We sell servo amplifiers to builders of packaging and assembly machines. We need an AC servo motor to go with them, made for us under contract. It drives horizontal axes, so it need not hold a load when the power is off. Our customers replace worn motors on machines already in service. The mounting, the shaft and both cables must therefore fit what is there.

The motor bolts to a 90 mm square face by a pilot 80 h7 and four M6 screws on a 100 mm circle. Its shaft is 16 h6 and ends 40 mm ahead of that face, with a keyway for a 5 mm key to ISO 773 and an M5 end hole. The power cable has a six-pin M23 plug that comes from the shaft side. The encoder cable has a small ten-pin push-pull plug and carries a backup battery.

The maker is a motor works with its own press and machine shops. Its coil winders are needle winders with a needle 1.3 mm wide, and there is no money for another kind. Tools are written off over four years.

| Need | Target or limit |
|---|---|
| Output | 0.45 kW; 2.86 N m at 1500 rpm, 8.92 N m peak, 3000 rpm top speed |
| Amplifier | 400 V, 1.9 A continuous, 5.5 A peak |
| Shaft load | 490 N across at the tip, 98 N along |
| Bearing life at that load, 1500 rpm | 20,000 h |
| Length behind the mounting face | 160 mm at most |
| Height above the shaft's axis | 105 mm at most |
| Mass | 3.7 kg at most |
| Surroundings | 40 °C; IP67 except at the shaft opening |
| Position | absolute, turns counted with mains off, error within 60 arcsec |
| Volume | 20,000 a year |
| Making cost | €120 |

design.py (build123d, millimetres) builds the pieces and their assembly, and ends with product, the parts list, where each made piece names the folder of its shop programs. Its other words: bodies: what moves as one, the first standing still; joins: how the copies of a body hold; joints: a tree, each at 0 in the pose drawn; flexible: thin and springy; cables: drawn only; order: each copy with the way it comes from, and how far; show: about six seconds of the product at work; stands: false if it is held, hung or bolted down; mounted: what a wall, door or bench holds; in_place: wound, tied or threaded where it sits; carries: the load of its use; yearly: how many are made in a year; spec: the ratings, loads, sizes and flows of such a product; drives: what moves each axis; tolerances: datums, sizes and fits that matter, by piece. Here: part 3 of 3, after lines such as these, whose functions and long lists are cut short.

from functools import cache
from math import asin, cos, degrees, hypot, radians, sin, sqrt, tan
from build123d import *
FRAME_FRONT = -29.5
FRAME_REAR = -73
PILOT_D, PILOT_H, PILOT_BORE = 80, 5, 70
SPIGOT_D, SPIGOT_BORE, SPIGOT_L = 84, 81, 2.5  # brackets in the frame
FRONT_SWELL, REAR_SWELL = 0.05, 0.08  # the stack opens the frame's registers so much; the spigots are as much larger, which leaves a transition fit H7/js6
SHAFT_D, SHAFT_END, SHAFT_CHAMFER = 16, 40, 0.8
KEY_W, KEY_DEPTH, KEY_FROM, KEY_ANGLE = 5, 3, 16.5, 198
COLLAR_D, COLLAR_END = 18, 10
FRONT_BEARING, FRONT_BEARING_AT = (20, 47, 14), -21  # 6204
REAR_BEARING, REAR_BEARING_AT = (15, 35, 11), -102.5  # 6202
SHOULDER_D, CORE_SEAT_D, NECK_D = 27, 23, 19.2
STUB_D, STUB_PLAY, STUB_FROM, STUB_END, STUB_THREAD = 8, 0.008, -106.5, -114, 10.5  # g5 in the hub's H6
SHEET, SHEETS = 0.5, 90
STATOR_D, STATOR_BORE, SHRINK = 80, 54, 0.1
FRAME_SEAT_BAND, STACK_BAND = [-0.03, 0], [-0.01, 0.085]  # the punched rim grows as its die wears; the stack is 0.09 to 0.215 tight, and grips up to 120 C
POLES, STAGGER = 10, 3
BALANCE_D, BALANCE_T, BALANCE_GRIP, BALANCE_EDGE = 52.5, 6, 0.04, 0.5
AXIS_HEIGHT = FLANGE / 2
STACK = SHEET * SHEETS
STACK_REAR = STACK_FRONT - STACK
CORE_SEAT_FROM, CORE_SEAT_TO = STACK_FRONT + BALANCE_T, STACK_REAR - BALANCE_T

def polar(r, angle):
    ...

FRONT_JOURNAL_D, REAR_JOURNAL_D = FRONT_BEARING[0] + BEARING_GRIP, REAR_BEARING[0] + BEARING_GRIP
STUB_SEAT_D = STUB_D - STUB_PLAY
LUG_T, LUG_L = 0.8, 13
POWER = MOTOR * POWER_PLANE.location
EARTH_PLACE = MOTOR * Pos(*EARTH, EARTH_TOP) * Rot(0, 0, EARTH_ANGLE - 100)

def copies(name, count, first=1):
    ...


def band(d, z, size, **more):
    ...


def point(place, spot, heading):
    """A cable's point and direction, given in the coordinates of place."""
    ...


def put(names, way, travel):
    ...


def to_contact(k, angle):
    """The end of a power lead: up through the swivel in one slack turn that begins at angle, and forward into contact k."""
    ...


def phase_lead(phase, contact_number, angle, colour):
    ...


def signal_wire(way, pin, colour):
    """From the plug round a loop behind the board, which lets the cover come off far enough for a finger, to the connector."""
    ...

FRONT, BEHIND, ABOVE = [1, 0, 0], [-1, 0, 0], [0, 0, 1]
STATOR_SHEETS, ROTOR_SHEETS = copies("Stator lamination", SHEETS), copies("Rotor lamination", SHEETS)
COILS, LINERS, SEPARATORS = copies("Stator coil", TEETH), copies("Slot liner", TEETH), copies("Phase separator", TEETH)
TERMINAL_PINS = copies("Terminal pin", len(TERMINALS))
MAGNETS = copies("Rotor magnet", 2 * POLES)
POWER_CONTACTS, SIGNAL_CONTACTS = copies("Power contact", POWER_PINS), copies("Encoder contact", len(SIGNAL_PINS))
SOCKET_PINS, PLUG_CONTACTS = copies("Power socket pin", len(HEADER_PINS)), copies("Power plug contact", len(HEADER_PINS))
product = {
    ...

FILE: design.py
    "drives": [{"joint": "shaft", "by": ["Stator coil-1", "Rotor band-1"], "rated": 2.86, "peak": 8.92, "speed": 18000, "brake": False}],
    # Power: U, V, W from the amplifier, 400 V, 1.9 A rated and 5.5 A at peak, by the M23 connector, three PTFE leads of 0.5 mm2 and a keyed plug
    #   to the wiring board, which joins the twelve coils in star. The earth lead goes from the connector to its own screw in the rear bracket.
    # Encoder: 5 V, 0.15 A from the amplifier, and 3.6 V, 20 uA from the battery in its cable, by the push-pull connector and the harness
    #   (5 V, 0 V, data +, data -, battery +, battery -, shield) of seven fluoropolymer leads, AWG 28, to the encoder board.
    # Heat: at 1.9 A and 1500 rpm, 83 W in the copper and 13 W in iron and bearings leave by frame and flange. In air of 40 C the frame reaches 100 C,
    #   the winding 120 C and the air round the encoder 90 C. The encoder's chips and leads bear 125 C; its socket and plug must too, and their rating is still to be confirmed. Its controller reports its own temperature.
    # There is no brake or fan; the amplifier has the fuses, the overload protection and the stop circuit.
    "cables": [
        phase_lead("U", 3, 270, "red"), phase_lead("V", 1, 160, "white"), phase_lead("W", 0, 110, "blue"),
        {"d": 1.5, "finish": "green plastic", "through": [
            point(EARTH_PLACE, (LUG_L, 0, 1.7), (1, 0, 0)), point(POWER, (-6.6, -9, -20), (0, 1, 0.6)), point(POWER, (-6.6, -4.2, -11), (0, 0, 1)), *to_contact(2, 215)]},
        *[signal_wire(k, pin, colour) for k, (pin, colour) in enumerate(((7, "red"), (9, "black"), (3, "blue"), (4, "white"), (6, "orange"), (0, "grey"), (2, "green")))],
    ],
    "order": [
        {"put": ["Frame-1"]},
        {"group": "wound stator", "steps": [
            {"put": STATOR_SHEETS[:1]}, *[put(name, FRONT, 5) for name in STATOR_SHEETS[1:]],
            put(LINERS, FRONT, 50), put("Tooth insulator-1", FRONT, 10),
            {"group": "terminals", "steps": [{"put": ["Terminal insulator-1"]}, put(TERMINAL_PINS, BEHIND, 5)]},
            put("@terminals", BEHIND, 10),
            *[{"put": [name], "in_place": "wound"} for name in COILS],
            put(SEPARATORS, FRONT, 70),
            {"group": "wiring", "steps": [{"put": ["Wiring board-1"]}, put(["Power socket-1", *SOCKET_PINS], BEHIND, 5)]},
            put("@wiring", BEHIND, 10),
            {"put": ["Stator resin-1"], "in_place": "poured"}]},  # after the surge test, in a mould with a mandrel in the bore
        put("@wound stator", BEHIND, 60),  # into the frame at 180 C, until it stops on the keys
        put("Frame O-ring-2", BEHIND, 20),
        {"group": "rotor", "steps": [
            {"put": ["Shaft-1"]}, put("Balance ring-1", BEHIND, 95), *[put(name, BEHIND, 90) for name in ROTOR_SHEETS], put("Balance ring-2", BEHIND, 45),
            *[put(name, [0, *polar(1, KEY_ANGLE + 360 / POLES * k + STAGGER * (0.5 - k // POLES))], 10) for k, name in enumerate(MAGNETS)],
            {"put": ["Rotor band-1"], "in_place": "wound"},  # then the rotor is magnetised and balanced
            put(["Front bearing inner ring-1", "Front bearing outer ring-1"], FRONT, 65),
            put("Hub key-1", [0, *polar(1, KEY_ANGLE)], 5)]},
        {"group": "rear end", "steps": [
            {"put": ["Rear bracket-1"]}, put("Plate dowel-1", BEHIND, 10),
            put("Earth lug-1", FRONT, 30), put("Earth screw-1", FRONT, 35),  # its lead is laid out through the pad while the bracket is open
            put(["Rear bearing inner ring-1", "Rear bearing outer ring-1"], FRONT, 35),
            put("Bearing retainer-1", FRONT, 25), put(copies("Retainer screw, thread lock", 3), FRONT, 35),
            put("@rotor", FRONT, 50),  # pressed into the bearing, whose inner ring stands on a sleeve that reaches in from behind
            put("Circlip-1", BEHIND, 15)]},
        put("@rear end", BEHIND, 130),
        put(copies("Bracket screw", 4, 5), BEHIND, 40),
        put("Frame O-ring-1", FRONT, 20),
        put("Wave washer-1", FRONT, 50),
        put("Front bracket-1", FRONT, 75),
        put(copies("Bracket screw", 4), FRONT, 40),
        put("Encoder O-ring-1", BEHIND, 10),
        put("Encoder plate-1", BEHIND, 15),
        put(copies("Plate screw, thread lock", 4), BEHIND, 20),
        {"group": "hub", "steps": [{"put": ["Encoder hub-1"]}, put("Count magnet-1", BEHIND, 5)]},
        put("@hub", BEHIND, 10),
        put("Hub screw, thread lock-1", BEHIND, 20),
        # The shaft turns in its own bearings under a camera, and the disc is nudged on its wet glue until its code runs true within 0.003 (46 arcsec); UV light sets it
        put("Code disc-1", BEHIND, 5),
        put("Board carrier-1", BEHIND, 10),
        {"group": "board", "steps": [{"put": ["Encoder board-1"]}, put("Harness socket-1", BEHIND, 5)]},
        put("@board", BEHIND, 5),
        put(copies("Board screw, thread lock", 3), BEHIND, 20),
        {"group": "cover", "steps": [
            {"put": ["Encoder cover-1"]}, put("Signal O-ring-1", ABOVE, 5),
            put(["Encoder connector shell-1", "Encoder connector insert-1", *SIGNAL_CONTACTS], ABOVE, 10), put(copies("Encoder connector screw", 4), ABOVE, 10)]},
        put("Encoder O-ring-2", BEHIND, 25),
        put("Harness plug-1", BEHIND, 8),
        put("@cover", BEHIND, 25),
        put(copies("Cover screw", 4), BEHIND, 25),
        put("Warning label-1", [0, -1, 0], 10),
        put(["Power plug-1", *PLUG_CONTACTS], ABOVE, 25),  # through the pad, with its three leads and their contacts crimped on
        put("Power O-ring-1", ABOVE, 5),
        # The power connector comes with ring and shell on its flange, and is swivelled aside for each screw
        put("Power connector flange-1", ABOVE, 10),
        put(copies("Power connector screw, thread lock", 4), ABOVE, 20),
        put("Power connector ring-1", ABOVE, 8),
        put("Power connector shell-1", ABOVE, 10),
        put(["Power connector hood-1", "Power connector insert-1", *POWER_CONTACTS], ABOVE, 30),
        put(copies("Hood screw", 2), ABOVE, 12),
        put("Nose O-ring-1", FRONT, 20),
        # On the test bench the encoder is mapped over a turn against a master, and stores the map and the commutation angle
    ],
    "show": [
        {"move": {"shaft": 90}, "seconds": 0.8}, {"move": {"shaft": 180}, "seconds": 0.8}, {"move": {"shaft": -180}, "seconds": 1.4},
        {"move": {"shaft": 1440}, "seconds": 3, "steady": True}],
    "tolerances": {
        "Front bracket": {"features": [
            band(SPIGOT_D + FRONT_SWELL, FRAME_FRONT - 1.2, "js6"), band(PILOT_D, PILOT_H / 2, "h7", position=0.04), band(FRONT_BEARING[1], FRONT_BEARING_AT + 5, "H7", position=0.02)]},
        "Frame": {"features": [
            band(SPIGOT_D, FRAME_FRONT - 1.5, "H7", position=0.03), band(SPIGOT_D, FRAME_REAR + 1.5, "H7", position=0.02), band(STATOR_D, STACK_REAR + STACK / 2, FRAME_SEAT_BAND, position=0.02)]},
        "Stator lamination": {"features": [band(STATOR_D + SHRINK, SHEET / 2, STACK_BAND)]},
        "Rear bracket": {"features": [band(SPIGOT_D + REAR_SWELL, FRAME_REAR + 1.2, "js6"), band(REAR_BEARING[1], REAR_BEARING_AT + 5, "H7", position=0.02)]},
        "Shaft": {"features": [band(SHAFT_D, COLLAR_END + 3, "h6", ra=0.8), band(FRONT_JOURNAL_D, FRONT_BEARING_AT + 5, "js5", ra=0.4), band(REAR_JOURNAL_D, REAR_BEARING_AT + 5, "js5", ra=0.4),
                               band(CORE_SEAT_D, CORE_SEAT_FROM - 3, "js5"), band(STUB_SEAT_D, STUB_END + 3, "js5", position=0.01)]},
        "Encoder hub": {"features": [band(STUB_D, STUB_END + 3, "H6")]},
        "Balance ring": {"features": [band(CORE_SEAT_D - BALANCE_GRIP, BALANCE_T / 2, "JS6")]},
    },
    "carries": [{"on": ["Shaft-1"], "newtons": 490}],
    "stands": False,
    "mounted": ["Front bracket-1"],
    "spec": {
        "grams": 3300, "size": [181, 90, None], "volts": 400, "watts": 450, "rpm": 3000,
        "ambient": 90,  # the air round the encoder board, at rated load in a room of 40 C
        "mates": [["Front bracket-1", "PCD 100"], ["Shaft-1", "M5"]],
        "loads": [{"joint": "shaft", "newton_metres": 8.92}, {"on": "Shaft-1", "newtons": 98, "way": [-1, 0, 0], "at": [SHAFT_END, 0, AXIS_HEIGHT]}],
    },
}
